Hand-over after the visit to a maker of drain inspection sets, who sells through dealers.

They have a cable reel and a control case, but no vehicle. They need a tethered, wheeled camera crawler that shows cracks and joints in drains, ducts and flues. They expect to sell 300 a year, and the crawler alone should cost no more than €3,000 to make.

**The work**
- Round pipes of 300 to 600 mm bore, and flat-bottomed ducts.
- At both ends of that range the lens sits within 15 mm of the pipe's middle. The crew sets its height on site without tools, and the view ahead stays level.
- 1080p picture, endless roll, 180° of tilt, and light wherever the lens looks.
- 25 m/min on a flat floor. It turns on the spot, and clears debris 25 mm high between its wheels.
- It drags the whole tether along a slimy pipe. When reversing, the operator must see the tether behind.

**Getting in and out**
- One person carries it: 11 kg at most.
- It goes down a 600 mm round shaft on a rope, hanging level.
- If it sticks, it is hauled back by the tether with up to 500 N.

**Surroundings**
- Water, grit and slime. IP68, working under up to 3 m of water.

**Their reel**
- 60 m of 8 mm tether, 80 g/m, with an aramid braid and six cores, two of them 1.5 mm² for power.
- 48 V, 125 W continuous; RS-485 and video.

**Service**
- Dealers do the repairs with hand tools. They must be able to change a wheel, the tether or the camera's cable without opening the body that holds the electronics.

**Design reasoning**

## What the pipe and the tether demand

The tether weighs 60 × 0.08 × 9.81 = 47 N. At a friction of 0.5 it drags with 24 N. If the tyres find only 0.3 on slime, the crawler needs 24 / 0.3 = 80 N of weight, so it must not be too light. I aim for 9.8 kg, or 96 N, which pulls 29 N. Under water the hull and lid alone displace 2 litres, which takes off 20 N and leaves a pull of 23 N at most in a wide pipe.

The hardest drive case is turning with good grip in a 300 mm pipe. The tyres stand on their shoulders, 53.5 mm from the axle, and wedging raises the load on each side to 67 N. At a friction of 0.8 they slip at 67 × 0.8 × 0.0535 = 2.9 N m a side.

## Choices that set the layout

| Question | Chosen | Rejected, and why |
|---|---|---|
| Drive | One lengthwise motor a side; mitre gears to the front axle, chain to the rear | A motor at each wheel adds two 490 g motors and their cost. Two 112 mm motors end to end need 224 mm; the wheels' inner faces are 142 mm apart |
| Lens height | Hand-set parallelogram | A single arm raised 65° tips the head by 65°. A powered lift adds a sealed drive that the cost aim can't spare |
| Hull | Investment-cast stainless steel | Milled from solid, four fifths of the block becomes chips. Cast in aluminium it saves 1.8 kg, and the pull on slime falls to 24 N, no more than the tether's drag |
| Rope point | Hinged bail | A fixed eye over the centre of mass would stand under the lift arm |

## Four wheels from two motors

Each 32 mm, 50 W motor with its 103:1 gearhead can give 4 N m rated and 6 N m peak; its current limit holds it to 3.9 N m, against the 2.9 N m needed. At 380°/s the 63 mm tyre radius gives 25 m/min. A mitre pair turns the front axle. Sixteen-tooth sprockets and a 6 mm chain take the drive to the rear.

Each axle has two 6901 bearings with centres 13 mm apart. With the whole 96 N on one wheel, 28 mm from the inner bearing, the outer one carries 96 × 28 / 13 = 207 N from the wheel. Two pressure seals stand back to back outside them, behind a greased dirt shield. Axle, bearings, seals and sprocket form a cartridge that enters through a 34 mm bore in the hull. The sprocket is 33.4 mm across, so it passes.

The tyres have a short crown and a conical shoulder that beds in round pipes; in flat-bottomed ducts they stand on the crown.

## Bringing the lens to the middle

The lens stands 115 mm above the floor when folded. The 180 mm links rise 65°, which adds 180 × sin 65° = 163 mm, to 278 mm. The middle of a 300 mm pipe lies 117.5 mm above the tread plane, and that of a 600 mm pipe 287 mm.

A stay props the arm through a slider, which two thumb screws clamp. Head and links need about 2.5 N m. Near the folded position the slider moves 39 mm per radian, so it must hold 2.5 / 0.039 = 64 N. Eight disc springs in series, let out by a turn and a quarter, would keep an estimated 125 N under each loosened screw. Two screws with two friction faces each, at 0.15, would then hold 75 N, too little with fingers near the links. So the eight are nested in pairs, with the four pairs in series, and two jammed nuts stop each screw after two thirds of a turn, or 0.47 mm. Each pair then opens by 0.12 mm of its 0.2 mm and still presses with an estimated 230 N. That holds 4 × 0.15 × 230 = 138 N, twice the need, so the head shouldn't drop when the screws are slackened. Raising it takes a push of up to 56 N along its arc: at 30° the slider moves 57 mm per radian, and (138 × 0.057 + 2.2) / 0.18 = 56 N.

## Looking all round

| Axis | Drive | Rated torque | What it works against |
|---|---|---|---|
| Roll | 16 mm gearmotor, 4:1 spur pair | 0.5 N m at 30°/s | 0.6 kg held 10 mm off the axis: 0.06 N m, plus one seal |
| Tilt | 12 mm gearmotor, 3:1 spur train | 0.3 N m at 25°/s | a nearly balanced lens housing, plus two small seals |

A twelve-way slip ring makes the roll endless. Tolerance rings under the last gears slip at 1.2 and 0.7 N m and spare the gearheads. Four 2 W lamps stand above and below the head. Two small ones sit above and below the window and follow the lens.

## Hanging, and being hauled back

The bail stops 65° up from its rests, with its tip 32 mm behind the hinge. The centre of mass is estimated 26 mm behind it, so the crawler hangs about a degree from level, and the stops take 96 N × 26 mm = 2.5 N m.

The tether's braid is splayed and potted in the plug. At 500 N the resin presses on a shoulder of 69 mm² with 7 MPa. The pull then goes through the lock ring and socket into four M3 screws, 125 N each. The contacts carry none of it.

## Materials and processes for 300 a year

| Pieces | Material | Process | What it asks of the shape |
|---|---|---|---|
| Hull | Stainless 304 | Investment cast, milled | An open tub, with stock on rim and floor bosses |
| Lift base, arm, stay, links | Stainless 304, 2.5 mm | Laser; channels then bent | Bush seats reamed after bending |
| Lid, lamp block, fork, lens housing | Aluminium 6061 | Milled, anodised | Rounded pockets, few set-ups |
| Axles, spindle, trunnions | Stainless 304 | Turned, ground, hard-chromed | Hard lands where seals run |
| Sprockets | 16MnCr5 | Turned, milled, case-hardened | Bore ground after hardening |
| Tyres on rims | Natural rubber, 6061 | Vulcanised in a mould | A mould parting at the crown |
| Tail pieces | Stainless 303; brass lock ring | Turned | Threads and bores on one axis |
| Bail | 301 spring wire | Bent | All bends in one plane |
| Board carrier | PA12 | Sintered | No tool to pay for |

Motors, gearheads, mitre gears, chain, bearings, seals, slip ring, cameras and converter are bought.

## Power and cables

The two power cores have 120 × 0.0175 / 1.5 = 1.4 Ω. At 2.6 A they lose 3.6 V, and the 24 V converter accepts 36 V and more. At the wheel motors' rated 4 N m the crawler would take 117 W: 53 W at the wheels at 60% efficiency, 17 W for the rest, and 90% in the converter. The cores would lose another 10 W, so the reel would have to give 127 W; at 3.2 A each, the wheel motors alone would take 154 W for a moment. So each wheel motor's current is limited to 1.8 A. The two then take 2 × 1.8 × 24 = 86.4 W at most and the converter (86.4 + 17) / 0.9 = 115 W; with 9 W lost in the cores, the reel gives 124 W. At 380°/s, or 6.63 rad/s, that leaves 86.4 × 0.6 / (2 × 6.63) = 3.9 N m a side, but gives up the 6 N m peak. At the 2.9 N m that turning needs, the reel gives 96 W. The limit also cuts the heat in each motor's bridge from 6 W to 6 × (1.8 / 3.2)² = 1.9 W.

A twelve-core, 6 mm cable runs from an M12 socket in the lid, round a slack loop and along the arm to a gland on the lamp block.

## Building and mending it

Converter, brake resistor, heat block, board carrier and motors go into the hull from above. The axle cartridges follow from the sides, then the chains, boards and tail fittings. The lid closes, and the lift's base, the bail, the lift's arms and the head go on top. Wheels and tether come last. Hull and head are filled to 0.5 bar, and pressure sensors warn of a leak.

A wheel comes off with one M6 screw, and the tether with its lock ring. The camera's cable unplugs from the lid and from inside the lamp block, and the hull stays shut.

## Check against the brief

| Target | Verdict |
|---|---|
| Lens within 15 mm of the middle | Met: 2.5 mm low at 300, 9 mm low at 600 |
| Level view, height set without tools | Met by calculation: the slackened clamp holds 138 N against the 64 N needed; to be tested |
| 1080p, endless roll, 180° tilt | Roll and tilt met; the camera gives 1080p, but the picture after the slip ring and 60 m of tether is to be tested |
| Light wherever the lens looks | To be tested; sideways only the two small lamps help, and need stronger LEDs if the picture is too dark |
| 25 m/min on a flat floor | Not shown: 25.1 m/min on new tyres, 23.9 with the 3 mm tread worn off. Measure it under load, and gear it faster if it falls short; 21 m/min in a 300 mm pipe |
| Turn on the spot | Torque suffices; to be tested |
| 25 mm debris | Met: 29 mm under the hull |
| Drag the tether on slime | 29 N against 24 N; to be tested. Missed, at 23 N at most, where the crawler is under water in a wide pipe and the tether isn't: tyres with more grip, helped by ballast within the 11 kg, must be worked out |
| See the tether | Met: rear camera and two lamps |
| 11 kg | Met by estimate: 9.8 kg |
| 600 mm shaft, hanging level | Met for size: 260 mm ahead of the rope, 278 mm behind with the boot straight. The tether must turn up in the 63 mm between steel sleeve and wall, at a radius of about 55 mm, which its maker has to confirm; level to be tested |
| 500 N haul | Met by calculation; potting to be pull-tested |
| IP68, 3 m of water | To be tested; the 0.5 bar fill exceeds the water's 0.3 bar |
| 48 V, 125 W continuous | Not shown: 124 W at the reel with both wheel motors at their 1.8 A limits, and 96 W at the 2.9 N m that turning needs. That is only 1 W to spare on estimated losses, so the draw must be measured, and the limits lowered if it's over |
| Dealer repairs | Met, if the spare tether comes with its plug potted on; after a change of the camera's cable the head must be refilled |
| €3,000 | Not costed; the cast hull, two motors and hand-set lift serve it, but quotes must be added up before release |

Weak spots: the wheel motors' bridges make about 1.9 W each at the 1.8 A limit; with the 6 W of 3.2 A they might run far over 150 °C. How hot they get at 1.8 A isn't known, and must be measured before a lot is ordered. The roll and tilt bridges have no thermal vias. The head board lacks fiducials, panel rails and bus termination. All these must be added before the boards are ordered. Some pieces are awkward for robot assembly; I accept that at 300 a year, built by hand.

design.py (build123d, millimetres) builds the pieces and their assembly, and ends with product, the parts list, where each made piece names the folder of its shop programs. Part 1 of 4:

FILE: design.py
"""Tethered pipe inspection crawler: four driven wheels, a hand-set parallelogram lift, a lamp block and a roll-and-tilt camera.

x points forward, y to the left, z up. The origin lies on the floor, midway between the axles.
"""
from functools import cache
from math import acos, asin, atan2, cos, degrees, hypot, pi, radians, sin, sqrt, tan

from build123d import *


SIDES = (-1, 1)  # right, left
FIT = 0.05  # play of a spigot, off the shaft
PRESS = 0.01  # interference under a bearing's inner ring: k5, ground
PUSH = 0.01  # play under the inner rings of the camera's bearings: g6, ground, so that the head goes together and comes apart by hand
DOWEL_PRESS = 0.02  # a dowel's tight hole is reamed this much under its size
SLIDE = 0.02  # play of a dowel or a pilot that sets the centres of gears
DOWEL_SLOT = 0.5  # a motor plate's second dowel lies in a slot this much longer than wide
LEAD = 0.5  # lead-in chamfer
CORD, GROOVE_W, GROOVE_DEPTH = 1.5, 2, 1.15  # static seals
FINE_CORD, FINE_GROOVE_W, FINE_GLAND = 1, 1.4, 0.775  # static seals in the lens housing and the lift socket
X_CORD, X_GROOVE_W, X_GLAND, X_PLAY = 1.78, 2, 1.55, 0.2  # X-rings stand in the housing, are squeezed 13% and seal both ways
SEAL_LEAD = 20  # the cone over which a shaft enters its seal, in degrees: DIN 3760
CLUTCH_T = 0.75  # a tolerance ring between shaft and gear slips before the gearhead breaks
KEY, KEY_SUNK, KEY_PROUD = 3, 1.8, 1.4  # DIN 6885 keys and their ways in shaft and hub

# Wheels
WIDTH, AXLE_X, AXLE_Z = 212, 105, 63
WHEEL_W, RIM_D, RIM_SEAT_D, RIM_BORE, RIM_LIP = 35, 87, 80, 71, 3
SPOKES, SPOKE_W, SPOKE_SLOT, SPOKE_R, SPOKE_T, SPOKE_SUNK = 5, 12, 7, 2.5, 12, 4
HUB_D, HUB_RECESS_D, HUB_T, HEXAGON = 24, 19, 7, 12
TYRE_INSET, TYRE_CROWN, TYRE_SHOULDER_D, TREADS, TREAD_GAP, TREAD_DEPTH = 1, 18, 106, 30, 5, 3
WHEEL_Y = WIDTH / 2 - WHEEL_W
HUB_Z = WHEEL_W - SPOKE_SUNK - SPOKE_T

# Hull and lid
HULL_L, HULL_W, HULL_BOTTOM, HULL_TOP, HULL_R, KEEL_R = 266, 120, 29, 86, 7.5, 5
WALL, FLOOR, PAD, BOSS_R = 4, 3, 8, 6.5
SPOT = 0.5  # depth of the machined seats on the casting
FLOOR_BOSS_D, FLOOR_BOSS_Z = 10, 38
LID_T, LID_EDGE = 6, 2.5
LID_SPIGOT, LID_SKIN, LID_PLAY = 3, 3, 1
DECK = HULL_TOP + LID_T
TAIL_X = -HULL_L / 2
LID_SCREWS = [(x, s * (HULL_W / 2 - HULL_R)) for x in (TAIL_X + HULL_R, -72, -24, 24, 72, -TAIL_X - HULL_R) for s in SIDES]
LID_POCKETS = [(-36, 30), (60, 118)]  # from x to x
LIFT_SOCKET_X, LIFT_SOCKET_D, LIFT_SOCKET_L, LIFT_SOCKET_FLATS, LIFT_SOCKET_WALL = -110, 16, 10, 22, 4  # IEC 61076-2-101 M12 socket with an M16 x 1.5 body, fitted from inside
LIFT_SOCKET_RING, LIFT_SOCKET_WAY = 17.5, 30  # the O-ring in its flange, and its opening in the lift base
LIFT_PLUG_RISE, LIFT_PLUG_L, LIFT_PLUG_ANGLE = 17, 30, 30  # its angled plug
REAR_LAMP_Y, REAR_LAMP_Z, REAR_LAMP_SEAT, VALVE_Z, VALVE_SEAT = 32, 72, 18, 48, 14
REAR_CAMERA = (-REAR_LAMP_Y, VALVE_Z)  # y, z: it watches the tether and the rear wheels on the way back
REAR_CAMERA_NUT, REAR_CAMERA_SPARE = 3, 1.5  # its lock nut, and the thread left free behind that: the camera is turned until it stands upright, and locked there

# Wheel drive; the stations along an axle are distances from the centre plane
MOTOR_D, MOTOR_L, MOTOR_Y, MOTOR_X, MOTOR_PCD, MOTOR_PILOT = 32, 112, 17, 76, 26, 20
MITRE_MODULE, MITRE_TEETH, MITRE_FACE, MITRE_FRONT, MITRE_BACK = 1.5, 20, 7, 11, 22
CHAIN_PITCH, ROLLER_D, SPROCKET_TEETH, SPROCKET_D, SPROCKET_T = 6, 4, 16, 33.4, 2.6  # ISO 606 chain 04
TOOTH_RELIEF, TOOTH_RELIEF_H = 0.8, 3  # ISO 606 side relief: the teeth thin toward their tips, and so find their way between the chain's plates
SPROCKET_R = CHAIN_PITCH / 2 / sin(pi / SPROCKET_TEETH)
SPROCKET_Y = MOTOR_Y + MITRE_BACK
CHAIN_Y = SPROCKET_Y + SPROCKET_T / 2
AXLE_BEARING = (12, 24, 6)  # 6901
AXLE_SEAL, AXLE_SHOULDER_D = (16, 26, 6), 14  # two pressure seals back to back, with grease between them: one keeps the fill in, the other the water out
BEARING_Y = (47, 60)
CLIP_Y = BEARING_Y[1] + AXLE_BEARING[2]
CARRIER_Y, CARRIER_END, CARRIER_D, CARRIER_FLANGE_D, CARRIER_FLANGE_T, CARRIER_PCD = 45.5, 81, 34, 46, 3.5, 40
SEAL_Y = CARRIER_END - 2 * AXLE_SEAL[2]
CARRIER_SEAT = HULL_W / 2 - SPOT
CARRIER_RING_Y, CARRIER_NOSE_D = 55.5, 32
SHIELD_GAP, SHIELD_WALL, SHIELD_LAP, SHIELD_PRESS = 0.5, 2, 4, 0.08
AXLE_END_D, NIP = 10, 0.3  # each axle ends this much short of its stack, so that the end screw clamps it
WHEEL_TAP, HUB_TAP, CLIP_W = 13, 10, 1.3
FRONT_KEY, REAR_KEY, AXLE_WASHER, WHEEL_WASHER = 18, 8, (4.1, 14, 1), (6.1, 18, 1.4)
FRONT_AXLE_Y, REAR_AXLE_Y = MOTOR_Y + MITRE_FRONT, SPROCKET_Y
BRACKET_T, BRACKET_W, BRACKET_TOE, BRACKET_FOOT_T, BRACKET_TOP = 12, 71, 14.5, 4, 81
BRACKET_SCREW_X, BRACKET_HOLE_Y, PILOT_DEPTH = 10, 31.5, 2.5
WHEEL_SHAFT_D, THRUST_WASHER = 8, (12, 18, 1.5)
THRUST_X = AXLE_X - MITRE_BACK - THRUST_WASHER[2]  # the washer's seat sets the mitre gear's mounting distance
OUTBOARD_X, OUTBOARD_T, OUTBOARD_W, OUTBOARD_H, OUTBOARD_SCREW_Y, OUTBOARD_BUSH_D = 100.5, 8, 48, 36, 7.5, 10

# Electrics in the hull
CONVERTER_X, CONVERTER, CONVERTER_HOLES, CONVERTER_LUG = 24, (56, 37, 12), 70, 1.5
RESISTOR_Y, RESISTOR = 30, (56, 20, 6.5)  # the brake resistor lies beside the converter, on holes of the same pitch
BOARD_X, BOARD_L, BOARD_W, BOARD_T, BOARD_HOLES = -79, 72, 60, 1.6, (62, 50)
BOARD_SCREWS = [(BOARD_X + a * BOARD_HOLES[0] / 2, s * BOARD_HOLES[1] / 2) for a in SIDES for s in SIDES]
TRAY_T, TRAY_POST, SADDLE_X, STANDOFF = 3, 3, -25, 20
FENCE_X, FENCE_Y, FENCE_T, FENCE_TOP = -98, 35.2, 2, 82
THERMAL_PAD, THERMAL_GAP = 1.5, 1  # pads lie on the floor, under pieces that are screwed to its bosses
FILLER_GAP = 1.2  # under the drive board; liquid filler cures in it, and puts no load on the board
DRIVE_BOARD_Z = FLOOR_BOSS_Z + TRAY_T + TRAY_POST
CONTROL_BOARD_Z = DRIVE_BOARD_Z + BOARD_T + STANDOFF
HEAT_BLOCK_Z = HULL_BOTTOM + FLOOR + THERMAL_GAP
HEAT_BLOCK, HEAT_BLOCK_HOLES, HEAT_BLOCK_EAR = (22, 40, DRIVE_BOARD_Z - FILLER_GAP - HEAT_BLOCK_Z), 36, 2.5
DRIVE_PLUGS = {"supply": (14, 0), "right motor": (14, -15), "left motor": (14, 15), "link": (4, -25), "brake": (16, 25)}  # on the board; the first three lie flat and face forward
CONTROL_PLUGS = {"link": (4, -25), "lift": (LIFT_SOCKET_X - BOARD_X, 0), "tether": (-17, -25), "rear lamps": (-19, 25), "rear camera": (-30.5, -14.5),
                 "right encoder": (30, -11), "left encoder": (30, 11)}

# Tail; stations are distances behind the socket's seat
SOCKET_SPIGOT_D, SOCKET_FLANGE_D, SOCKET_FLANGE_T, SOCKET_PCD, SOCKET_L, SOCKET_THREAD = 22, 42, 4, 34, 24, 26
INSERT_D, PLUG_NOSE_D, PLUG_NOSE, PLUG_COLLAR = 15, 19, 8, 3
SOCKET_MOUTH_D, SOCKET_STEP, PLUG_RING = 20, 14, 10.5  # the mouth is wider than the sealing bore, so that the O-ring clears the keyway
PLUG_KEY, PLUG_KEY_D, PLUG_KEY_L, PLUG_KEYWAY = 18, 3, 6, 3.1  # the key enters 7.5 before the plug is home, the contacts 4.5
PLUG_KEY_R, NOTCH_R, NOTCH_DEPTH = 5.8, 7, 3  # the key's inner end clocks the plug's insert, and a notch in line with the keyway the socket's
CONTACTS, CONTACT_PCD, CONTACT_D, CONTACT_L = 6, 8.5, 1.2, 4.5  # they take six of seven places, so that they mate one way only
PLUG_D, PLUG_BODY_END, PLUG_END, PLUG_THREAD = 22, 75, 86, 20
SOCKET_BORE, SOCKET_FLOOR, PLUG_BORE, PLUG_INSERT_L, GROMMET_D, GROMMET_SEAT = 12, -3, 9, 12.5, 14, 4.5
POT_D, POT_END = 13, 45  # the tether's aramid braid is splayed and potted here, behind a shoulder
LOCK_RING_D, SOCKET_PITCH, PLUG_PITCH = 31, 1.5, 1
SLEEVE_END, SLEEVE_FLATS, SLEEVE_D, TETHER_D = 91, 24, 27, 8
SLEEVE_SEAT, SLEEVE_BORE, BOOT_FLANGE_D, BOOT_SQUEEZE = 88, 15, 18.5, 0.4  # the boot is buttoned into the sleeve, which squeezes its flange
BOOT = [(21, SLEEVE_END), (17, 118), (10, 132)]  # diameter, station: five of the tether's diameters flex behind the steel

# Lift
SHEET, BEND_R = 2.5, 2.5
PLAY, BENT_PLAY = 0.2, 0.4  # a side: where a rod or the block sets the width, and where a bend does
LINK_L, LINK_R, LIFT_RANGE = 180, 7, 65
ARM_PIVOT, LINK_PIVOT = (-73, 129), (-31, 103)  # x, z
PIN_D, BUSH_D, BUSH_FLANGE, ROD_TAP, PIVOT_TAP = 6, 8, 1, 8, 7.2
BLOCK_W = 64
LINK_IN = BLOCK_W / 2 + PLAY + BUSH_FLANGE
LINK_OUT = LINK_IN + SHEET
BASE_IN = LINK_OUT + BUSH_FLANGE + BENT_PLAY
BASE_OUT = BASE_IN + SHEET
STAY_OUT = LINK_IN - BENT_PLAY - BUSH_FLANGE
WEB = LINK_R + BEND_R + SHEET  # from a channel's pin line to the outside of its web
BASE_REAR, BASE_FRONT, BASE_TOP, BASE_SHOULDER, BASE_NOSE = -130, -20, 137, -42, 110
BASE_SCREWS = [(x, s * 22) for x in (-118, -48) for s in SIDES]
ARM_WEB, ARM_FORK, ARM_NOTCH = (11, 159), (49, 48), (113, 24)  # along the arm: the web's ends; each notch's centre and width
KNOB_X, KNOB_Y, KNOB_D, KNOB_HEAD, KNOB_NECK_D, KNOB_NECK, SLOT_W = 137, 22, 16, 4, 9, 1.5, 4.4
KNOB_WASHER, KNOB_SPRING, KNOB_DISCS = (4.3, 9, 0.8), (4.2, 8, 0.4), 8  # each knob stands on a stack of disc springs, nested in pairs
KNOB_RISE = KNOB_WASHER[2] + KNOB_DISCS * KNOB_SPRING[2]
KNOB_NUT_T, KNOB_TRAVEL = 2, 2 / 3 * 0.7  # two jammed nuts stop the knob after two thirds of a turn, when its springs still press with 230 N and keep the head up
ARM_TIE, LINK_TIE = (147, 0), (105, 8)
LINK_TOP, LINK_BOTTOM, LINK_SHOULDERS = 18, -2, (14, 169)
SLIDER_PIN, SLIDER_REAR, SLIDER_FRONT, SLIDER_TROUGH, SLIDER_STEP, SLIDER_NUT = 127, -6, 15.5, 14, 4.3, 8
KNOB_STOP_Z = -(KNOB_RISE + SHEET + SLIDER_NUT + KNOB_TRAVEL)
KNOB_TIP_Z = KNOB_STOP_Z - 2 * KNOB_NUT_T - 1
STAY_RUN, STAY_RISE = ARM_PIVOT[0] + SLIDER_PIN - LINK_PIVOT[0], ARM_PIVOT[1] - LINK_PIVOT[1]
STAY_L, STAY_ANGLE, STAY_WEB = hypot(STAY_RUN, STAY_RISE), degrees(atan2(STAY_RISE, STAY_RUN)), (20, 70)
RAISED = (LINK_PIVOT[0] - ARM_PIVOT[0]) * cos(radians(LIFT_RANGE)) - STAY_RISE * sin(radians(LIFT_RANGE))
SLIDER_TRAVEL = SLIDER_PIN - RAISED - sqrt(RAISED**2 + STAY_L**2 - (LINK_PIVOT[0] - ARM_PIVOT[0]) ** 2 - STAY_RISE**2)

# Lowering bail
BAIL_WIRE, BAIL_W, BAIL_LEG, BAIL_TIP, BAIL_BEND, BAIL_PIVOT = 4, 90, 252, 278, 6, (45, 96.5)
LUG_L, LUG_W, LUG_Y, LUG_SCREWS, LUG_BORE = 28, 11, 33, 17, 4.2
BAIL_END, BAIL_THREAD, BAIL_NUT_Y = 21, 7, LUG_Y - LUG_W / 2 - 0.3  # a lock nut on each end keeps the bail from springing out of its lugs
LUG_H = LINK_PIVOT[1] + LINK_BOTTOM - DECK
REST_D, REST_L, REST_BORE, REST_WEB = 9, 8.5, 6, 5.5
BAIL_ANGLE = degrees(atan2(ARM_PIVOT[1] - BAIL_PIVOT[1], BAIL_PIVOT[0] - ARM_PIVOT[0])
                     + asin((REST_D + BAIL_WIRE) / 2 / hypot(ARM_PIVOT[1] - BAIL_PIVOT[1], BAIL_PIVOT[0] - ARM_PIVOT[0])))
BAIL_SWING = 65  # here the lugs' horns stop it, with its tip over the centre of mass: the crawler hangs level
HORN_W, HORN_REACH, HORN_FOOT, HORN_TIP = 10, 15, (5, LUG_L / 2), 5

# Lamp block; its pieces start from the roll axis at the lamp plate's rear face
BLOCK_X, HEAD_Z = 142, 115
PLATE_T, PLATE_H, EAR_Y, EAR_Z, EAR_D = 17, 80, 23.5, 43, 26
LAMPS = [(a * EAR_Y, b * EAR_Z) for b in (1, -1) for a in SIDES]
LAMP_THREAD, LAMP_PITCH, LAMP_FLOOR, LAMP_GLASS_D, LAMP_GLASS_T, LAMP_RIM = 22, 0.75, 3, 19, 2, 1.5
LED_BOARD_D, LED_WASHER = 16, (3.7, 9.5, 0.5)  # the washer insulates the reflector's foot; the solder pads lie outside it, from 11 across
REFLECTOR_THROAT, REFLECTOR_FOOT_D, REFLECTOR_RIM, REFLECTOR_WALL = 5, 7.5, 1.5, 1.1  # its back follows the cone, 2.5 or more above the pads
LAMP_BORE, LAMP_SUNK, LAMP_APERTURE = LAMP_THREAD - LAMP_PITCH, 4.7, 16.5
HOUSING_L, HOUSING_TOP, HOUSING_BOTTOM, HOUSING_FLANGE, HOUSING_STEP = 43, 36, -21.5, 4, 18
ROOM_W, ROOM_TOP, ROOM_BOTTOM, ROOM_L, POCKET_H, POCKET_DEPTH = 42, 32.5, -19, 38, 72, 8
HOUSING_SCREW_Y, HOUSING_SCREW_Z, BLOCK_GLAND_Z = 28, 27, 22
GLAND_D, GLAND_L = 20, 19  # M20 x 1.5; the gland stays on the lift cable, whose plug, 14.4 across its corners, passes the hole's core of 18.4
UPPER_PIN = (ARM_PIVOT[0] + LINK_L - BLOCK_X, ARM_PIVOT[1] - HEAD_Z)
LOWER_PIN = (LINK_PIVOT[0] + LINK_L - BLOCK_X, LINK_PIVOT[1] - HEAD_Z)
NECK_D, NECK_X = 48, 25.5
NECK_T, NECK_PCD, NECK_GROOVE_D, NECK_SEAL_Z = 4.5, 40, 31, 1.5  # the neck ring lies in a recess of the fork

# Roll drive
MODULE, BACKLASH, PINION_TEETH, ROLL_TEETH, TILT_TEETH, TOOTH_W, PINION_HUB = 0.5, 0.04, 17, 68, 51, 3.5, 4
ROLL_BEARING, ROLL_BEARING_X, ROLL_LIP_D, ROLL_BOSS_D = (17, 30, 7), (1, 17.5), 26, 34  # 6903: they bear 350 N across the lens
ROLL_GEAR_X, SPINDLE_END, SPINDLE_BORE, SPINDLE_LAND, SPINDLE_SHOULDER_D = -4, -1.5, 8, 20, 19
ROLL_HUB_X, ROLL_HUB_D, ROLL_HUB_COLLAR_D, ROLL_HUB_NOSE_D, ROLL_HUB_WEB, ROLL_HUB_RECESS_D = -6.5, 20, 23.5, 21, 2.5, 17
ROLL_HUB_PCD, ROLL_HUB_TAP, ROLL_HUB_DOWEL_D, ROLL_HUB_DOWEL_DEPTH = 12.5, 4.5, 2.5, 3.5
ROLL_HUB_SEAT = SPINDLE_END - NIP - ROLL_HUB_WEB  # under the screws' heads
ROLL_GEAR_BORE = ROLL_HUB_D + 2 * CLUTCH_T
SPINDLE_FLANGE_X, SPINDLE_FLANGE_D, SPINDLE_FLANGE_T, SPINDLE_PCD = NECK_X + NECK_T + 0.5, 44, 4, 34
ROLL_CENTRES, ROLL_MOTOR_ANGLE = MODULE * (PINION_TEETH + ROLL_TEETH) / 2, 6 * 360 / ROLL_TEETH
ROLL_MOTOR = (-ROLL_CENTRES * sin(radians(ROLL_MOTOR_ANGLE)), ROLL_CENTRES * cos(radians(ROLL_MOTOR_ANGLE)))  # y, z
ROLL_PLATE_X, ROLL_POSTS, ROLL_MOTOR_HOLES, SLIP_RING_PCD, ROLL_READ_R = -7, [(-16, -14), (16, -14), (15, 25)], 11, 18, 15
ROLL_PILOT, MOTOR_SHAFT_D, PINION_HUB_D, ROTOR_D = 5, 3, 7, 5
ROLL_DOWELS, ROLL_DOWEL_D, ROLL_DOWEL_DEPTH = [(-17.5, 9), (17, 17)], 3, 5
ROLL_MAGNET, TILT_MAGNET, READ_HEAD = (25, 2), (17, 1.5), (8, 3.5, 2.4)  # the encoders' rings (outside, width) sit on the axes themselves, behind the clutches

# Camera head; the fork starts from the middle of its rear face, the lens housing from the tilt axis
FORK_X, FORK_L, FORK_W, FORK_H, FORK_R, FORK_GAP, FORK_THROAT, TILT_X = 168, 92, 59, 52, 8, 42, 37, 68
COVER_T, COVER_R, COVER_SKIN, COVER_SINK = 6, 5, 1.8, (5, 2.7)
COVER_SCREWS = [(x, s * 20.5) for x in (46, 84) for s in SIDES]
CHEEK_ROOM = (7, 83, 29)  # from x, to x, height
MOTOR_ROOM, HEAD_VALVE_X = (11.5, 33.5, 17), 22  # from x, to x, height; the head's fill valve opens into it from below
TILT_BEARING, TRUNNION_D, TRUNNION_FLAT, TRUNNION_SHOULDER_D, TRUNNION_HEAD_D = (10, 19, 5), 8, 3.5, 9.2, 12  # 6800
TRUNNION_RING_Y, TILT_SEAL_Y, BACK_UP, TILT_READ_R = 19, 21.8, (10.5, 15, 0.5), 11.7
TILT_GEAR_BORE = TRUNNION_HEAD_D + 2 * CLUTCH_T
TILT_SEAT = TILT_BEARING[1] - PRESS  # N7
TRUNNION_FLAT_L, WIRE_BORE, WIRE_MOUTH, FORK_BORE, TILT_PILOT = 4.5, 5, 1.5, 9, 4
IDLER_PIN_D, TILT_RANGE = 4, 180  # the controller's range, which it reads off the absolute encoder on the wire trunnion
IDLER_X = TILT_X - MODULE * TILT_TEETH
TILT_MOTOR_X = IDLER_X - MODULE * (TILT_TEETH + PINION_TEETH) / 2
TILT_PLATE_Y, TILT_PLATE_HOLES, TILT_MOTOR_HOLES, TILT_GEAR_Y = 21, 23, 9, FORK_W / 2 + 0.4
TILT_DOWELS, TILT_DOWEL_D, TILT_DOWEL_DEPTH = [(s * 4.3, s * 11.3) for s in SIDES], 2.5, 3.5
HEAD_BOARD_X, HEAD_BOARD_Y, HEAD_BOARD, HEAD_BOARD_HOLES = 35.5, 28.4, (41, 28), [(x, s * 11.4) for x in (-17.5, -3) for s in SIDES]
HEAD_BOARD_PAD, HEAD_BOARD_RELIEF = 4.4, 3  # the pads hold the board's top 0.5 proud of the cheek, so that its plugs slide in over the metal
HEAD_PLUGS = {"slip ring": (-11, 6), "tilt motor": (-11, -5.5), "camera": (15, 0), "lamps": (15, -7), "encoder": (15, 8)}  # on the board
LENS_W, LENS_H, LENS_REAR, LENS_R, LENS_SEAM, LENS_FRONT, NOSE_W, TILT_POSE = 41, 45, -24, 12, 20, 30, 25, 5
LENS_ROOM_W, LENS_MOUTH_D, LENS_MOUTH, LENS_FLOOR, GRUB_Y, GRUB_WAY = 26, 35, 3, -17, 15.7, 3.2
FACE_SCREWS = [(a * 17, b * 18) for a in SIDES for b in SIDES]
NOSE_H, NOSE_R, FACE_EDGE = 2.5, 9, 5
SPINE_SCREW_Y, SPINE_SCREW_ANGLE, SPINE_TAP = 9, 30, 4.5  # a flush screw in the spine's rear rounding; its hole is blind
WINDOW_D, WINDOW_T, AUX_Z, AUX_GLASS_D, AUX_GLASS_T, AUX_FLOOR, CAMERA_HOLES = 16, 2, 15, 9, 1.5, 23, 21
BEZEL_X, BEZEL_SCREWS, BEZEL_FLARE = LENS_FRONT - NOSE_H, [(a * 8.8, b * 9.5) for a in SIDES for b in SIDES], 1.5
LENS_BORE, AUX_BORE, LEAD_HOLE, LEAD_HOLE_Z, FACE_SINK = 14.2, 7.5, 2.1, 12.4, 4.2

# Metric screws: pitch, clearance hole; head diameter, head height and key
PITCH = {1.6: 0.35, 2: 0.4, 2.5: 0.45, 3: 0.5, 4: 0.7, 6: 1}
CLEAR = {1.6: 1.8, 2: 2.4, 2.5: 2.9, 3: 3.4, 4: 4.5}
CAP = {1.6: (3, 1.6, 1.5), 2: (3.8, 2, 1.5), 2.5: (4.5, 2.5, 2), 3: (5.5, 3, 2.5), 4: (7, 4, 3)}
BUTTON = {3: (5.7, 1.65, 2), 4: (7.6, 2.2, 2.5), 6: (10.5, 3.3, 4)}
SUNK = {2: (4.48, 1.24, 1.3), 3: (6.72, 1.86, 2), 4: (8.96, 2.48, 2.5)}

ON = (Align.CENTER, Align.CENTER, Align.MIN)
UNDER = (Align.CENTER, Align.CENTER, Align.MAX)
CUT = Mode.SUBTRACT

# Turns that point a piece's z another way
DOWN = Rot(180, 0, 0)
AHEAD, ASTERN = Plane((0, 0, 0), (0, 0, 1), (1, 0, 0)).location, Plane((0, 0, 0), (0, 0, 1), (-1, 0, 0)).location
OUT = {s: Rot(-90 * s, 0, 0) for s in SIDES}


def bolt_circle(diameter, count=4, start=45):
    return [(diameter / 2 * cos(radians(start + k * 360 / count)), diameter / 2 * sin(radians(start + k * 360 / count))) for k in range(count)]


def section(*points):
    """Half the section of a round piece, as (diameter, z); a third number is a chamfer at that corner."""
    corners = [Vector(p[0] / 2, p[1]) for p in points]
    outline = []
    for k, p in enumerate(points):
        here, neighbours = corners[k], (corners[k - 1], corners[(k + 1) % len(points)])
        outline += [here + (other - here).normalized() * p[2] for other in neighbours] if len(p) > 2 else [here]
    return Plane.XZ * Face(Wire.make_polygon(outline))


def cone_length(small, large):
    return (large - small) / 2 / tan(radians(SEAL_LEAD))


def bore(d, depth, lead=0.0):
    """A flat-bottomed hole down from each current location."""
    Cylinder(d / 2, depth, align=UNDER, mode=CUT)
    if lead:
        Cone(d / 2, d / 2 + lead, lead, align=UNDER, mode=CUT)


def tapped(d, depth, pitch=None):
    """A blind tapped hole down from each current location; its core hole goes 1.5 pitches deeper and ends in the drill's point."""
    pitch = pitch or PITCH[d]
    core, drilled = d - pitch, depth + 1.5 * pitch + 0.1
    add(Solid.revolve(section((0, 0), (d, 0), (d, -depth), (core, -depth), (core, -drilled), (0, -drilled - core / 2 * tan(radians(20)))), 360, Axis.Z), mode=CUT)


def countersunk(d, depth):
    """A through hole for an ISO 10642 screw, down from each current location."""
    Cylinder(CLEAR[d] / 2, depth, align=UNDER, mode=CUT)
    Cone(CLEAR[d] / 2, SUNK[d][0] / 2, (SUNK[d][0] - CLEAR[d]) / 2, align=UNDER, mode=CUT)


def groove(outline):
    """The band of a seal groove that runs 1 outside a sealed room."""
    wire = outline.face().outer_wire()
    return Face(wire.offset_2d(1 + GROOVE_W), [wire.offset_2d(1)])


def dowel_seats(dowels, d):
    """A round hole for the first dowel, which locates, and a slot that points at it for the second, which only clocks."""
    (x0, y0), (x1, y1) = dowels
    with BuildSketch() as s:
        with Locations((x0, y0)):
            Circle((d + SLIDE) / 2)
        with Locations((x1, y1)):
            SlotCenterToCenter(DOWEL_SLOT, d + SLIDE, rotation=degrees(atan2(y1 - y0, x1 - x0)))
    return s.sketch


def gear_outline(teeth):
    """Involute spur teeth, 20 degrees, the first on +x."""
    pitch = MODULE * teeth / 2
    involute = lambda a: tan(a) - a
    foot = lambda r: 0.1 * MODULE / r * (r < pitch)  # the hob leaves the root wider
    half = lambda r: (pi * MODULE / 2 - BACKLASH) / 2 / pitch + involute(radians(20)) - involute(acos(min(pitch * cos(radians(20)) / r, 1))) + foot(r)
    radii = (pitch - 1.25 * MODULE, pitch, pitch + MODULE)
    flank = lambda k, way: [(r * cos(2 * pi * k / teeth + way * half(r)), r * sin(2 * pi * k / teeth + way * half(r))) for r in radii]
    with BuildSketch() as s:
        with BuildLine():
            for k in range(teeth):
                ThreePointArc(*flank(k, -1))
                Line(flank(k, -1)[2], flank(k, 1)[2])
                ThreePointArc(*flank(k, 1))
                Line(flank(k, 1)[0], flank(k + 1, -1)[0])
        make_face()
    return s.sketch


def keyway(d):
    """The way for a key in a hub of bore d, on +x."""
    with BuildSketch() as s:
        Rectangle(d / 2 + KEY_PROUD, KEY, align=(Align.MIN, Align.CENTER))
    return s.sketch


def key_seat(d, start, end):
    """The seat for a key in a shaft of diameter d, on +x, from z = start to end."""
    with BuildSketch(Plane.YZ.offset(d / 2 - KEY_SUNK)) as s:
        with Locations((0, (start + end) / 2)):
            SlotOverall(end - start, KEY, rotation=90)
    return s.sketch


def channel(half_width, back, way):
    """The section across x of a bent channel's web and bends; its outside lies at z = back, and its flanges run the given way."""
    radius = BEND_R + SHEET
    with BuildSketch(Plane.YZ) as s:
        with Locations((0, back + way * 2 * radius)):
            RectangleRounded(2 * half_width, 4 * radius, radius)
            RectangleRounded(2 * (half_width - SHEET), 4 * radius - 2 * SHEET, BEND_R, mode=CUT)
        with Locations((0, back)):
            Rectangle(2 * half_width, 2 * radius, mode=Mode.INTERSECT)
    return s.sketch


# ---------------------------------------------------------------- hull

@cache
def hull_room():
    """Plan of the room in the hull: the walls thicken at the tail and round the axles, and each lid screw has a boss."""
    with BuildSketch() as s:
        with Locations(((PAD - WALL) / 2, 0)):
            Rectangle(HULL_L - WALL - PAD, HULL_W - 2 * WALL)
        with Locations([(a * (AXLE_X + 1), b * HULL_W / 2) for a in SIDES for b in SIDES]):
            Rectangle(68, 2 * PAD, mode=CUT)
        with Locations([Location((x, y), 90 if y > 0 else -90) for x, y in LID_SCREWS]):
            Circle(BOSS_R, mode=CUT)
        fillet(s.vertices(), 4)
    return s.sketch


def converter_screws(y):
    return [(CONVERTER_X + a * CONVERTER_HOLES / 2, y) for a in SIDES]


def heat_block_screws():
    return [(BOARD_X + a * HEAT_BLOCK_HOLES / 2, 0) for a in SIDES]


def floor_tappings():
    return BOARD_SCREWS + converter_screws(0) + converter_screws(RESISTOR_Y) + heat_block_screws()


def outboard_screws():
    return [(OUTBOARD_X, s * OUTBOARD_SCREW_Y) for s in SIDES]


def hull_casting(stock=0.0):
    """The hull as cast, with stock on its rim and on the bosses of its floor."""
    with BuildPart() as p:
        with BuildSketch(Plane.XY.offset(HULL_BOTTOM)):
            RectangleRounded(HULL_L, HULL_W, HULL_R)
        extrude(amount=HULL_TOP + stock - HULL_BOTTOM)
        fillet(p.edges().group_by(Axis.Z)[0], KEEL_R)
        with BuildPart(mode=CUT) as room:
            with BuildSketch(Plane.XY.offset(HULL_BOTTOM + FLOOR)):
                add(hull_room())
            extrude(amount=HULL_TOP)
            fillet(room.edges().group_by(Axis.Z)[0], 2)
        with BuildSketch(Plane.XY.offset(HULL_BOTTOM + FLOOR)):
            with Locations(floor_tappings() + outboard_screws()):
                Circle(FLOOR_BOSS_D / 2)
            with Locations([(MOTOR_X + BRACKET_SCREW_X / 2, s * BRACKET_HOLE_Y) for s in SIDES]):
                SlotCenterToCenter(BRACKET_SCREW_X, FLOOR_BOSS_D)
        extrude(amount=FLOOR_BOSS_Z + stock - HULL_BOTTOM - FLOOR)
        floor = p.faces().filter_by(Axis.Z).filter_by_position(Axis.Z, HULL_BOTTOM + FLOOR - 0.1, HULL_BOTTOM + FLOOR + 0.1)[0]
        fillet([edge for foot in floor.inner_wires() for edge in foot.edges()], 1)
    return p.part


def make_hull():
    seats = [Pos(a * AXLE_X, s * CARRIER_SEAT, AXLE_Z) * OUT[s] for a in SIDES for s in SIDES]
    tail = Pos(TAIL_X + SPOT, 0, 0)
    with BuildPart() as p:
        add(hull_casting())
        with Locations([(x, y, HULL_TOP) for x, y in LID_SCREWS]):
            tapped(4, 8)
        with Locations([(x, y, FLOOR_BOSS_Z) for x, y in floor_tappings()]):
            tapped(3, 5.5)
        with Locations([(MOTOR_X + BRACKET_SCREW_X, s * BRACKET_HOLE_Y, FLOOR_BOSS_Z) for s in SIDES]):
            tapped(4, 5.3)
        with Locations([(x, y, FLOOR_BOSS_Z) for x, y in outboard_screws()]):
            tapped(4, 5.3)
        with Locations([(MOTOR_X, s * BRACKET_HOLE_Y, FLOOR_BOSS_Z) for s in SIDES]):
            bore(3 - DOWEL_PRESS, 5)
        with Locations(seats):  # the axles' carriers
            Cylinder(CARRIER_FLANGE_D / 2 + 0.5, SPOT, align=ON, mode=CUT)
            bore(CARRIER_D, CARRIER_SEAT - CARRIER_Y + 0.5, 0.8)
            with Locations(bolt_circle(CARRIER_PCD)):
                tapped(3, 5.3)
        with Locations(tail * Pos(0, 0, AXLE_Z) * ASTERN):  # the tether's socket
            Cylinder(SOCKET_FLANGE_D / 2 + 0.5, SPOT, align=ON, mode=CUT)
            bore(SOCKET_SPIGOT_D, PAD, 0.8)
            with Locations(bolt_circle(SOCKET_PCD)):
                tapped(3, 5)
        with Locations([tail * Pos(0, y, z) * ASTERN for y, z in (*((s * REAR_LAMP_Y, REAR_LAMP_Z) for s in SIDES), REAR_CAMERA)]):  # M12 x 1 for the rear lamps and camera
            Cylinder(REAR_LAMP_SEAT / 2, SPOT, align=ON, mode=CUT)
            bore(12, PAD)
        with Locations(tail * Pos(0, REAR_LAMP_Y, VALVE_Z) * ASTERN):  # M8 x 1 for the fill valve
            Cylinder(VALVE_SEAT / 2, SPOT, align=ON, mode=CUT)
            bore(8, PAD)
    return p.part


def make_lid():
    with BuildPart() as p:
        with BuildSketch():
            RectangleRounded(HULL_L, HULL_W, HULL_R)
        extrude(amount=LID_T)
        chamfer(p.edges().group_by(Axis.Z)[-1], LID_EDGE)
        with BuildSketch():  # a spigot between the hull's bosses
            with Locations(((PAD - WALL) / 2, 0)):
                RectangleRounded(HULL_L - WALL - PAD - 2 * LID_PLAY, HULL_W - 2 * (HULL_R + BOSS_R + LID_PLAY), 9)
        extrude(amount=-LID_SPIGOT)
        with BuildSketch(Plane.XY.offset(-LID_SPIGOT)):
            for start, end in LID_POCKETS:
                with Locations(((start + end) / 2, 0)):
                    RectangleRounded(end - start, 78, 9)
        extrude(amount=LID_SPIGOT + LID_T - LID_SKIN, mode=CUT)
        extrude(groove(hull_room()), GROOVE_DEPTH, dir=(0, 0, 1), mode=CUT)
        with Locations([(x, y, LID_T) for x, y in LID_SCREWS]):
            countersunk(4, LID_T)
        with Locations([(x, y, LID_T) for x, y in BASE_SCREWS + lug_screws()]):
            tapped(4, 6.6)
        with BuildSketch(Plane.XY.offset(-LID_SPIGOT)):  # holds the lift socket's hexagon against turning
            with Locations((LIFT_SOCKET_X, 0)):
                SlotCenterToCenter(12, LIFT_SOCKET_FLATS + PLAY, rotation=90)
        extrude(amount=LID_SPIGOT + LID_T - LIFT_SOCKET_WALL, mode=CUT)
        with Locations((LIFT_SOCKET_X, 0, LID_T)):
            bore(LIFT_SOCKET_D + PLAY, LID_T)
    return p.part


def lug_screws():
    return [(BAIL_PIVOT[0] + a * LUG_SCREWS / 2, s * LUG_Y) for s in SIDES for a in SIDES]


def make_motor_bracket():
    rise = AXLE_Z - FLOOR_BOSS_Z
    with BuildPart() as p:
        with BuildSketch(Plane.YZ) as s:
            Rectangle(BRACKET_W, BRACKET_TOP - FLOOR_BOSS_Z, align=(Align.CENTER, Align.MIN))
            fillet(s.vertices().group_by(Axis.Y)[-1], 10)
        extrude(amount=BRACKET_T / 2, both=True)
        Box(BRACKET_TOE, BRACKET_W, BRACKET_FOOT_T, align=(Align.MIN, Align.CENTER, Align.MIN))
        with Locations([Pos(-BRACKET_T / 2, s * MOTOR_Y, rise) * ASTERN for s in SIDES]):
            bore(MOTOR_D + 0.6, BRACKET_T / 2)
        with Locations([Pos(0, s * MOTOR_Y, rise) * ASTERN for s in SIDES]):
            bore(MOTOR_PILOT, PILOT_DEPTH, 0.3)
            bore(THRUST_WASHER[0], BRACKET_T / 2)
        with Locations([Pos(BRACKET_T / 2, s * MOTOR_Y, rise) * AHEAD for s in SIDES]):
            bore(THRUST_WASHER[1] + 2 * FIT, MOTOR_X + BRACKET_T / 2 - THRUST_X)
            with Locations(bolt_circle(MOTOR_PCD)):
                countersunk(3, BRACKET_T / 2)
        with Locations([Pos(BRACKET_SCREW_X, s * BRACKET_HOLE_Y, 0) * DOWN for s in SIDES]):
            bore(CLEAR[4], BRACKET_FOOT_T)
        with Locations([Pos(0, s * BRACKET_HOLE_Y, 0) * DOWN for s in SIDES]):
            bore(3 + FIT, 5, 0.3)
    return p.part


def make_outboard_bracket():
    """Carries the ends of both motor shafts, ahead of their mitre gears, and takes seven tenths of the tooth load off the gearheads."""
    with BuildPart() as p:
        with BuildSketch(Plane.YZ) as s:
            Rectangle(OUTBOARD_W, OUTBOARD_H, align=(Align.CENTER, Align.MIN))
            fillet(s.vertices().group_by(Axis.Y)[-1], 6)
        extrude(amount=OUTBOARD_T / 2, both=True)
        with Locations([Pos(OUTBOARD_T / 2, s * MOTOR_Y, AXLE_Z - FLOOR_BOSS_Z) * AHEAD for s in SIDES]):
            bore(OUTBOARD_BUSH_D, OUTBOARD_T, 0.3)
        with Locations([(0, s * OUTBOARD_SCREW_Y, OUTBOARD_H) for s in SIDES]):
            bore(CLEAR[4], OUTBOARD_H)
    return p.part


def make_heat_block():
    """Leads the heat of the wheels' bridges from the drive board to the hull's floor. Its ears are screwed to two bosses, which take the push of the pad under it."""
    seat = FLOOR_BOSS_Z - HEAT_BLOCK_Z
    with BuildPart() as p:
        Box(*HEAT_BLOCK, align=ON)
        with BuildSketch(Plane.XY.offset(seat)):
            SlotCenterToCenter(HEAT_BLOCK_HOLES, FLOOR_BOSS_D)
        extrude(amount=HEAT_BLOCK_EAR)
        fillet(p.edges().filter_by(Axis.Z).filter_by(lambda e: abs(e.center().X) < HEAT_BLOCK[0] / 2 + 0.1 and abs(e.center().Y) < FLOOR_BOSS_D), 4.5)
        with Locations([(x - BOARD_X, y, seat + HEAT_BLOCK_EAR) for x, y in heat_block_screws()]):
            countersunk(3, HEAT_BLOCK_EAR)
    return p.part


def make_board_carrier():
    """Carries the boards, cradles the motors' tails, guides the chains' lower runs and fences the leads off from them. Its origin lies under the middle of the boards."""
    saddle, rise = SADDLE_X - BOARD_X, AXLE_Z - FLOOR_BOSS_Z
    with BuildPart() as p:
        with BuildSketch() as s:
            with Locations(((saddle - BOARD_L / 2) / 2, 0)):
                RectangleRounded(saddle + BOARD_L / 2, 2 * FENCE_Y + FENCE_T, 4)
            Rectangle(HEAT_BLOCK[0] + 1, HEAT_BLOCK[1] + 1, mode=CUT)
            RectangleRounded(HEAT_BLOCK_HOLES + FLOOR_BOSS_D + 1, 2 * FLOOR_BOSS_D, 3, mode=CUT)
        extrude(amount=TRAY_T)
        with Locations([((FENCE_X + SADDLE_X) / 2 - BOARD_X, s * FENCE_Y, 0) for s in SIDES]):
            Box(SADDLE_X - FENCE_X, FENCE_T, FENCE_TOP - FLOOR_BOSS_Z, align=ON)
        with GridLocations(*BOARD_HOLES, 2, 2):
            Cylinder(3.5, TRAY_T + TRAY_POST, align=ON)
            Cylinder(CLEAR[3] / 2 + 0.1, TRAY_T + TRAY_POST, align=ON, mode=CUT)
        with Locations((saddle, 0, 0)):
            Box(6, 2 * MOTOR_Y + MOTOR_D - 6, rise - 9, align=ON)
            Box(12, 2 * CHAIN_Y + 7, TRAY_T, align=ON)
        with Locations([(saddle, s * MOTOR_Y, rise) for s in SIDES]):
            Cylinder(MOTOR_D / 2 + 0.3, 6, rotation=(0, 90, 0), mode=CUT)
        with Locations((saddle, 0, TRAY_T)):  # a way for the converter's leads
            Box(6, 14, 6, align=ON, mode=CUT)
        with BuildSketch(*[Plane.XZ.offset(s * CHAIN_Y) for s in SIDES]):
            with Locations((saddle, 0)):
                Trapezoid(24, rise - SPROCKET_R - 2.8, 60, align=(Align.CENTER, Align.MIN))
        extrude(amount=3.5, both=True)
    return p.part


def hull_board():
    """The drive board and the control board share one outline."""
    with BuildPart() as p:
        with BuildSketch():
            RectangleRounded(BOARD_L, BOARD_W, 3)
            with GridLocations(*BOARD_HOLES, 2, 2):
                Circle(1.6, mode=CUT)
        extrude(amount=BOARD_T)
    return p.part


def make_drive_board():
    return hull_board()


def make_control_board():
    return hull_board()


# ---------------------------------------------------------------- axles and wheels

def make_bearing_carrier():
    seat, end, ring, clip = (y - CARRIER_Y for y in (CARRIER_SEAT, CARRIER_END, CARRIER_RING_Y, CLIP_Y))
    spigot, race, seal, lip = CARRIER_D - FIT, AXLE_BEARING[1], AXLE_SEAL[1], BEARING_Y[0] - CARRIER_Y
    root, face = CARRIER_D - 2 * GROOVE_DEPTH, seat + CARRIER_FLANGE_T
    with BuildPart() as p:
        revolve(section(
            (20, 0), (spigot, 0, LEAD), (spigot, ring - GROOVE_W / 2), (root, ring - GROOVE_W / 2), (root, ring + GROOVE_W / 2), (spigot, ring + GROOVE_W / 2),
            (spigot, seat), (CARRIER_FLANGE_D, seat), (CARRIER_FLANGE_D, face, LEAD), (CARRIER_NOSE_D, face), (CARRIER_NOSE_D, end, 1),
            (seal, end, LEAD), (seal, SEAL_Y - CARRIER_Y), (race, SEAL_Y - CARRIER_Y, 0.3),
            (race, clip + CLIP_W), (25.2, clip + CLIP_W), (25.2, clip), (race, clip),  # DIN 472 groove
            (race, lip), (20, lip)), Axis.Z)
        with Locations([(x, y, face) for x, y in bolt_circle(CARRIER_PCD)]):
            bore(CLEAR[3], CARRIER_FLANGE_T)
    return p.part


def axle(start):
    """A stub axle whose stack of hubs begins at the station start; z = 0 lies there."""
    step, collar, hub = BEARING_Y[0] + NIP - start, CLIP_Y - start, WHEEL_Y + HUB_Z - start
    end, journal, land, seat = hub + HUB_T - NIP, AXLE_BEARING[0] + PRESS, AXLE_SEAL[0], AXLE_END_D - 0.03
    with BuildPart() as p:
        revolve(section((0, NIP), (seat, NIP, LEAD), (seat, step), (journal, step, LEAD), (journal, collar),
                        (AXLE_SHOULDER_D, collar), (land, collar + cone_length(AXLE_SHOULDER_D, land)), (land, hub, 0.3), (0, hub)), Axis.Z)
        with BuildSketch(Plane.XY.offset(hub)):
            RegularPolygon((HEXAGON - 2 * FIT) / 2, 6, major_radius=False)
        extrude(amount=end - hub)
        extrude(key_seat(seat, -KEY, BEARING_Y[0] - start), KEY, mode=CUT)
        with Locations((0, 0, end)):
            tapped(6, WHEEL_TAP)
        with Locations(Pos(0, 0, NIP) * DOWN):
            tapped(4, HUB_TAP)
    return p.part


def make_front_axle():
    return axle(FRONT_AXLE_Y)


def make_rear_axle():
    return axle(REAR_AXLE_Y)


def make_dirt_shield():
    """Turns with the axle and laps the carrier's nose; the gap is packed with grease, and keeps grit from the seals. z = 0 lies on the carrier's end."""
    inside, cup, back, end = AXLE_SEAL[0] - SHIELD_PRESS, CARRIER_NOSE_D + 2 * SHIELD_GAP, SHIELD_GAP + SHIELD_WALL, WHEEL_Y + HUB_Z - CARRIER_END - NIP
    rim, hub = cup + 2 * SHIELD_WALL, AXLE_SEAL[0] + 2 * SHIELD_WALL
    with BuildPart() as p:
        revolve(section((inside, SHIELD_GAP, LEAD), (cup, SHIELD_GAP), (cup, -SHIELD_LAP), (rim, -SHIELD_LAP), (rim, back, LEAD), (hub, back), (hub, end), (inside, end)), Axis.Z)
    return p.part


def sleeve(inside, outside, length):
    with BuildPart() as p:
        revolve(section((inside, 0), (outside, 0, 0.3), (outside, length, 0.3), (inside, length)), Axis.Z)
    return p.part


def make_inner_spacer():
    return sleeve(AXLE_BEARING[0] + 0.1, 15, BEARING_Y[1] - BEARING_Y[0] - AXLE_BEARING[2])


def make_outer_spacer():
    return sleeve(20, AXLE_BEARING[1] - 0.1, BEARING_Y[1] - BEARING_Y[0] - AXLE_BEARING[2])


def make_sprocket():
    seat, flare, length = ROLLER_D / 2 + 0.05, radians(25), BEARING_Y[0] - SPROCKET_Y
    full = SPROCKET_D - 2 * TOOTH_RELIEF_H
    rim = (full, 0), (SPROCKET_D, TOOTH_RELIEF), (SPROCKET_D, SPROCKET_T - TOOTH_RELIEF), (full, SPROCKET_T)
    with BuildSketch() as gap:
        Circle(seat)
        Polygon(*[(-seat * sin(flare) + run * cos(flare), s * (seat * cos(flare) + run * sin(flare))) for s, run in ((1, 0), (-1, 0), (-1, 4), (1, 4))], align=None)
    with BuildPart() as p:
        revolve(section((AXLE_END_D, 0), *rim, (18, SPROCKET_T, 0.8), (18, length - 1), (15.5, length - 1), (15.5, length), (AXLE_END_D, length, LEAD)), Axis.Z)
        with BuildSketch():
            with PolarLocations(SPROCKET_R, SPROCKET_TEETH):
                add(gap.sketch)
        extrude(amount=SPROCKET_T, mode=CUT)
        extrude(keyway(AXLE_END_D), length, mode=CUT)
    return p.part


def make_rim():
    face, lip = WHEEL_W - SPOKE_SUNK, WHEEL_W - RIM_LIP
    with BuildSketch(Plane.XY.offset(HUB_Z)) as windows:
        Circle(RIM_BORE / 2 - 0.5)
        with PolarLocations(RIM_BORE / 4, SPOKES, 90):
            Rectangle(RIM_BORE / 2, SPOKE_W, mode=CUT)
        fillet(windows.edges().filter_by(GeomType.LINE).vertices(), SPOKE_R)
        with PolarLocations((RIM_BORE / 2 + HUB_D / 2 - 0.5) / 2, SPOKES, 90):
            RectangleRounded((RIM_BORE - HUB_D) / 2 - 1, SPOKE_SLOT, SPOKE_R)
    with BuildPart() as p:
        revolve(section((0, HUB_Z), (RIM_BORE, HUB_Z), (RIM_BORE, 0, LEAD), (RIM_SEAT_D, 0), (RIM_SEAT_D, lip), (RIM_D, lip), (RIM_D, WHEEL_W, LEAD),
                        (RIM_BORE, WHEEL_W, LEAD), (RIM_BORE, face), (HUB_RECESS_D, face, LEAD), (HUB_RECESS_D, HUB_Z + HUB_T), (0, HUB_Z + HUB_T)), Axis.Z)
        extrude(windows.sketch, SPOKE_T, mode=CUT)
        with BuildSketch(Plane.XY.offset(HUB_Z)):
            RegularPolygon(HEXAGON / 2, 6, major_radius=False)
        extrude(amount=HUB_T, mode=CUT)
    return p.part


def tyre_section(sunk=0):
    """A short crown, and a long shoulder that falls to the rim so that the tyre beds in a round pipe."""
    crown, lip, wall = AXLE_Z - sunk, WHEEL_W - RIM_LIP, WHEEL_W - TYRE_INSET
    with BuildSketch(Plane.XZ) as s:
        Polygon((RIM_SEAT_D / 2, TYRE_INSET), (crown, TYRE_INSET), (crown, TYRE_CROWN), (TYRE_SHOULDER_D / 2 - sunk, wall), (RIM_D / 2, wall), (RIM_D / 2, lip), (RIM_SEAT_D / 2, lip), align=None)
        fillet(s.vertices().group_by(Axis.X)[-1].sort_by(Axis.Y)[-1], 18)
        fillet(s.vertices().group_by(Axis.Y)[-1].sort_by(Axis.X)[-1], 3)
        fillet(s.vertices().group_by(Axis.Y)[0].sort_by(Axis.X)[-1], 2)
    return s.sketch


def make_tyre():
    with BuildPart() as p:
        revolve(tyre_section(), Axis.Z)
        with BuildSketch():
            with PolarLocations(AXLE_Z - 4.5, TREADS):
                Rectangle(16, TREAD_GAP)
        extrude(amount=WHEEL_W, mode=CUT)
        revolve(tyre_section(sunk=TREAD_DEPTH), Axis.Z)
    return p.part

# ---------------------------------------------------------------- tail

def make_tail_socket():
    spigot, root, inner = SOCKET_SPIGOT_D - FIT, SOCKET_SPIGOT_D - 2 * GROOVE_DEPTH, SPOT - PAD
    with BuildPart() as p:
        revolve(section(
            (SOCKET_BORE, inner), (spigot, inner, LEAD), (spigot, -5), (root, -5), (root, -5 + GROOVE_W), (spigot, -5 + GROOVE_W), (spigot, 0),
            (SOCKET_FLANGE_D, 0), (SOCKET_FLANGE_D, SOCKET_FLANGE_T, LEAD), (23.5, SOCKET_FLANGE_T), (23.5, SOCKET_FLANGE_T + 3),
            (SOCKET_THREAD, SOCKET_FLANGE_T + 3), (SOCKET_THREAD, SOCKET_L, 1),  # M26 x 1.5
            (SOCKET_MOUTH_D, SOCKET_L, LEAD), (SOCKET_MOUTH_D, SOCKET_STEP), (PLUG_NOSE_D, SOCKET_STEP - cone_length(PLUG_NOSE_D, SOCKET_MOUTH_D)),
            (PLUG_NOSE_D, PLUG_NOSE - 0.5), (INSERT_D, PLUG_NOSE - 0.5), (INSERT_D, SOCKET_FLOOR), (SOCKET_BORE, SOCKET_FLOOR)), Axis.Z)
        with Locations((0, 0, PLUG_KEY - PLUG_KEY_D / 2 - LEAD)):  # the keyway
            Box(SOCKET_THREAD, PLUG_KEYWAY, SOCKET_L, align=(Align.MIN, Align.CENTER, Align.MIN), mode=CUT)
        with Locations((NOTCH_R, 0, PLUG_NOSE - 0.5)):  # for the insert's rib
            bore(PLUG_KEY_D, NOTCH_DEPTH)
        with Locations([(x, y, SOCKET_FLANGE_T) for x, y in bolt_circle(SOCKET_PCD)]):
            countersunk(3, SOCKET_FLANGE_T)
    return p.part


def make_plug_shell():
    nose, root, collar = PLUG_NOSE_D - FIT, PLUG_NOSE_D - 2 * GROOVE_DEPTH, SOCKET_L + PLUG_COLLAR
    barrel, groove_from, groove_to = SOCKET_MOUTH_D - 2 * FIT, PLUG_RING - GROOVE_W / 2, PLUG_RING + GROOVE_W / 2
    with BuildPart() as p:
        revolve(section(
            (INSERT_D, PLUG_NOSE), (nose, PLUG_NOSE, LEAD), (nose, groove_from), (root, groove_from), (root, groove_to), (nose, groove_to),
            (nose, SOCKET_STEP), (barrel, SOCKET_STEP + LEAD), (barrel, SOCKET_L),
            (24, SOCKET_L), (24, collar), (PLUG_D, collar), (PLUG_D, PLUG_BODY_END), (18.5, PLUG_BODY_END), (18.5, PLUG_BODY_END + 2),
            (PLUG_THREAD, PLUG_BODY_END + 2), (PLUG_THREAD, PLUG_END, 0.7),  # M20 x 1
            (GROMMET_D, PLUG_END, LEAD), (GROMMET_D, PLUG_END - GROMMET_SEAT), (PLUG_BORE, PLUG_END - GROMMET_SEAT),
            (PLUG_BORE, POT_END), (POT_D, POT_END), (POT_D, PLUG_NOSE + PLUG_INSERT_L), (INSERT_D, PLUG_NOSE + PLUG_INSERT_L)), Axis.Z)
        with Locations(Pos(barrel / 2, 0, PLUG_KEY) * AHEAD):  # for the key, which the potting seals from inside
            bore(PLUG_KEY_D - DOWEL_PRESS, barrel / 2)
    return p.part


def make_lock_ring():
    start, collar = SOCKET_FLANGE_T + 4, SOCKET_L + PLUG_COLLAR
    with BuildPart() as p:
        revolve(section((SOCKET_THREAD, start), (LOCK_RING_D, start, LEAD), (LOCK_RING_D, collar + 3, 1), (PLUG_D + 0.3, collar + 3), (PLUG_D + 0.3, collar),
                        (SOCKET_THREAD + 0.5, collar), (SOCKET_THREAD + 0.5, collar - 3), (SOCKET_THREAD, collar - 3)), Axis.Z)  # M26 x 1.5, knurled outside
    return p.part


def make_tail_sleeve():
    """A gland nut: it screws on the plug shell, squeezes the tether's seal and holds the boot's neck."""
    relief, edge = PLUG_THREAD + 0.5, (SLEEVE_D - SLEEVE_FLATS) / 2 + LEAD
    with BuildPart() as p:
        revolve(section((PLUG_THREAD, PLUG_BODY_END), (SLEEVE_D, PLUG_BODY_END, edge), (SLEEVE_D, SLEEVE_END, edge), (SLEEVE_BORE, SLEEVE_END, LEAD), (SLEEVE_BORE, SLEEVE_SEAT),
                        (relief, SLEEVE_SEAT), (relief, SLEEVE_SEAT - 2), (PLUG_THREAD, SLEEVE_SEAT - 2)), Axis.Z)  # M20 x 1
        with BuildSketch(Plane.XY.offset(PLUG_BODY_END)):
            RegularPolygon(SLEEVE_FLATS / 2, 6, major_radius=False, rotation=30)
        extrude(amount=SLEEVE_END - PLUG_BODY_END, mode=Mode.INTERSECT)
    return p.part


# ---------------------------------------------------------------- lift

def make_lift_base():
    """Its origin lies on the lid, above the product's."""
    knee = BEND_R + SHEET
    with BuildPart() as p:
        extrude(Pos(BASE_REAR, 0, 0) * channel(BASE_OUT, 0, 1), BASE_FRONT - BASE_REAR, dir=(1, 0, 0))
        with BuildSketch(Plane.XZ.offset(BASE_IN), Plane.XZ.offset(-BASE_OUT)) as s:
            Polygon((BASE_REAR, knee), (BASE_FRONT, knee), (BASE_FRONT, BASE_NOSE - DECK), (BASE_SHOULDER, BASE_TOP - DECK), (BASE_REAR, BASE_TOP - DECK), align=None)
            fillet(s.vertices().filter_by(lambda v: v.Y > knee + 1), 3)
            with Locations([(x, z - DECK) for x, z in (ARM_PIVOT, LINK_PIVOT)]):
                Circle(CLEAR[3] / 2, mode=CUT)
        extrude(amount=SHEET)
        with Locations([(x, y, SHEET) for x, y in BASE_SCREWS]):
            bore(CLEAR[4], SHEET)
        with Locations((LIFT_SOCKET_X, 0, SHEET)):  # passes a box spanner for the lift socket's nut
            bore(LIFT_SOCKET_WAY, SHEET)
    return p.part
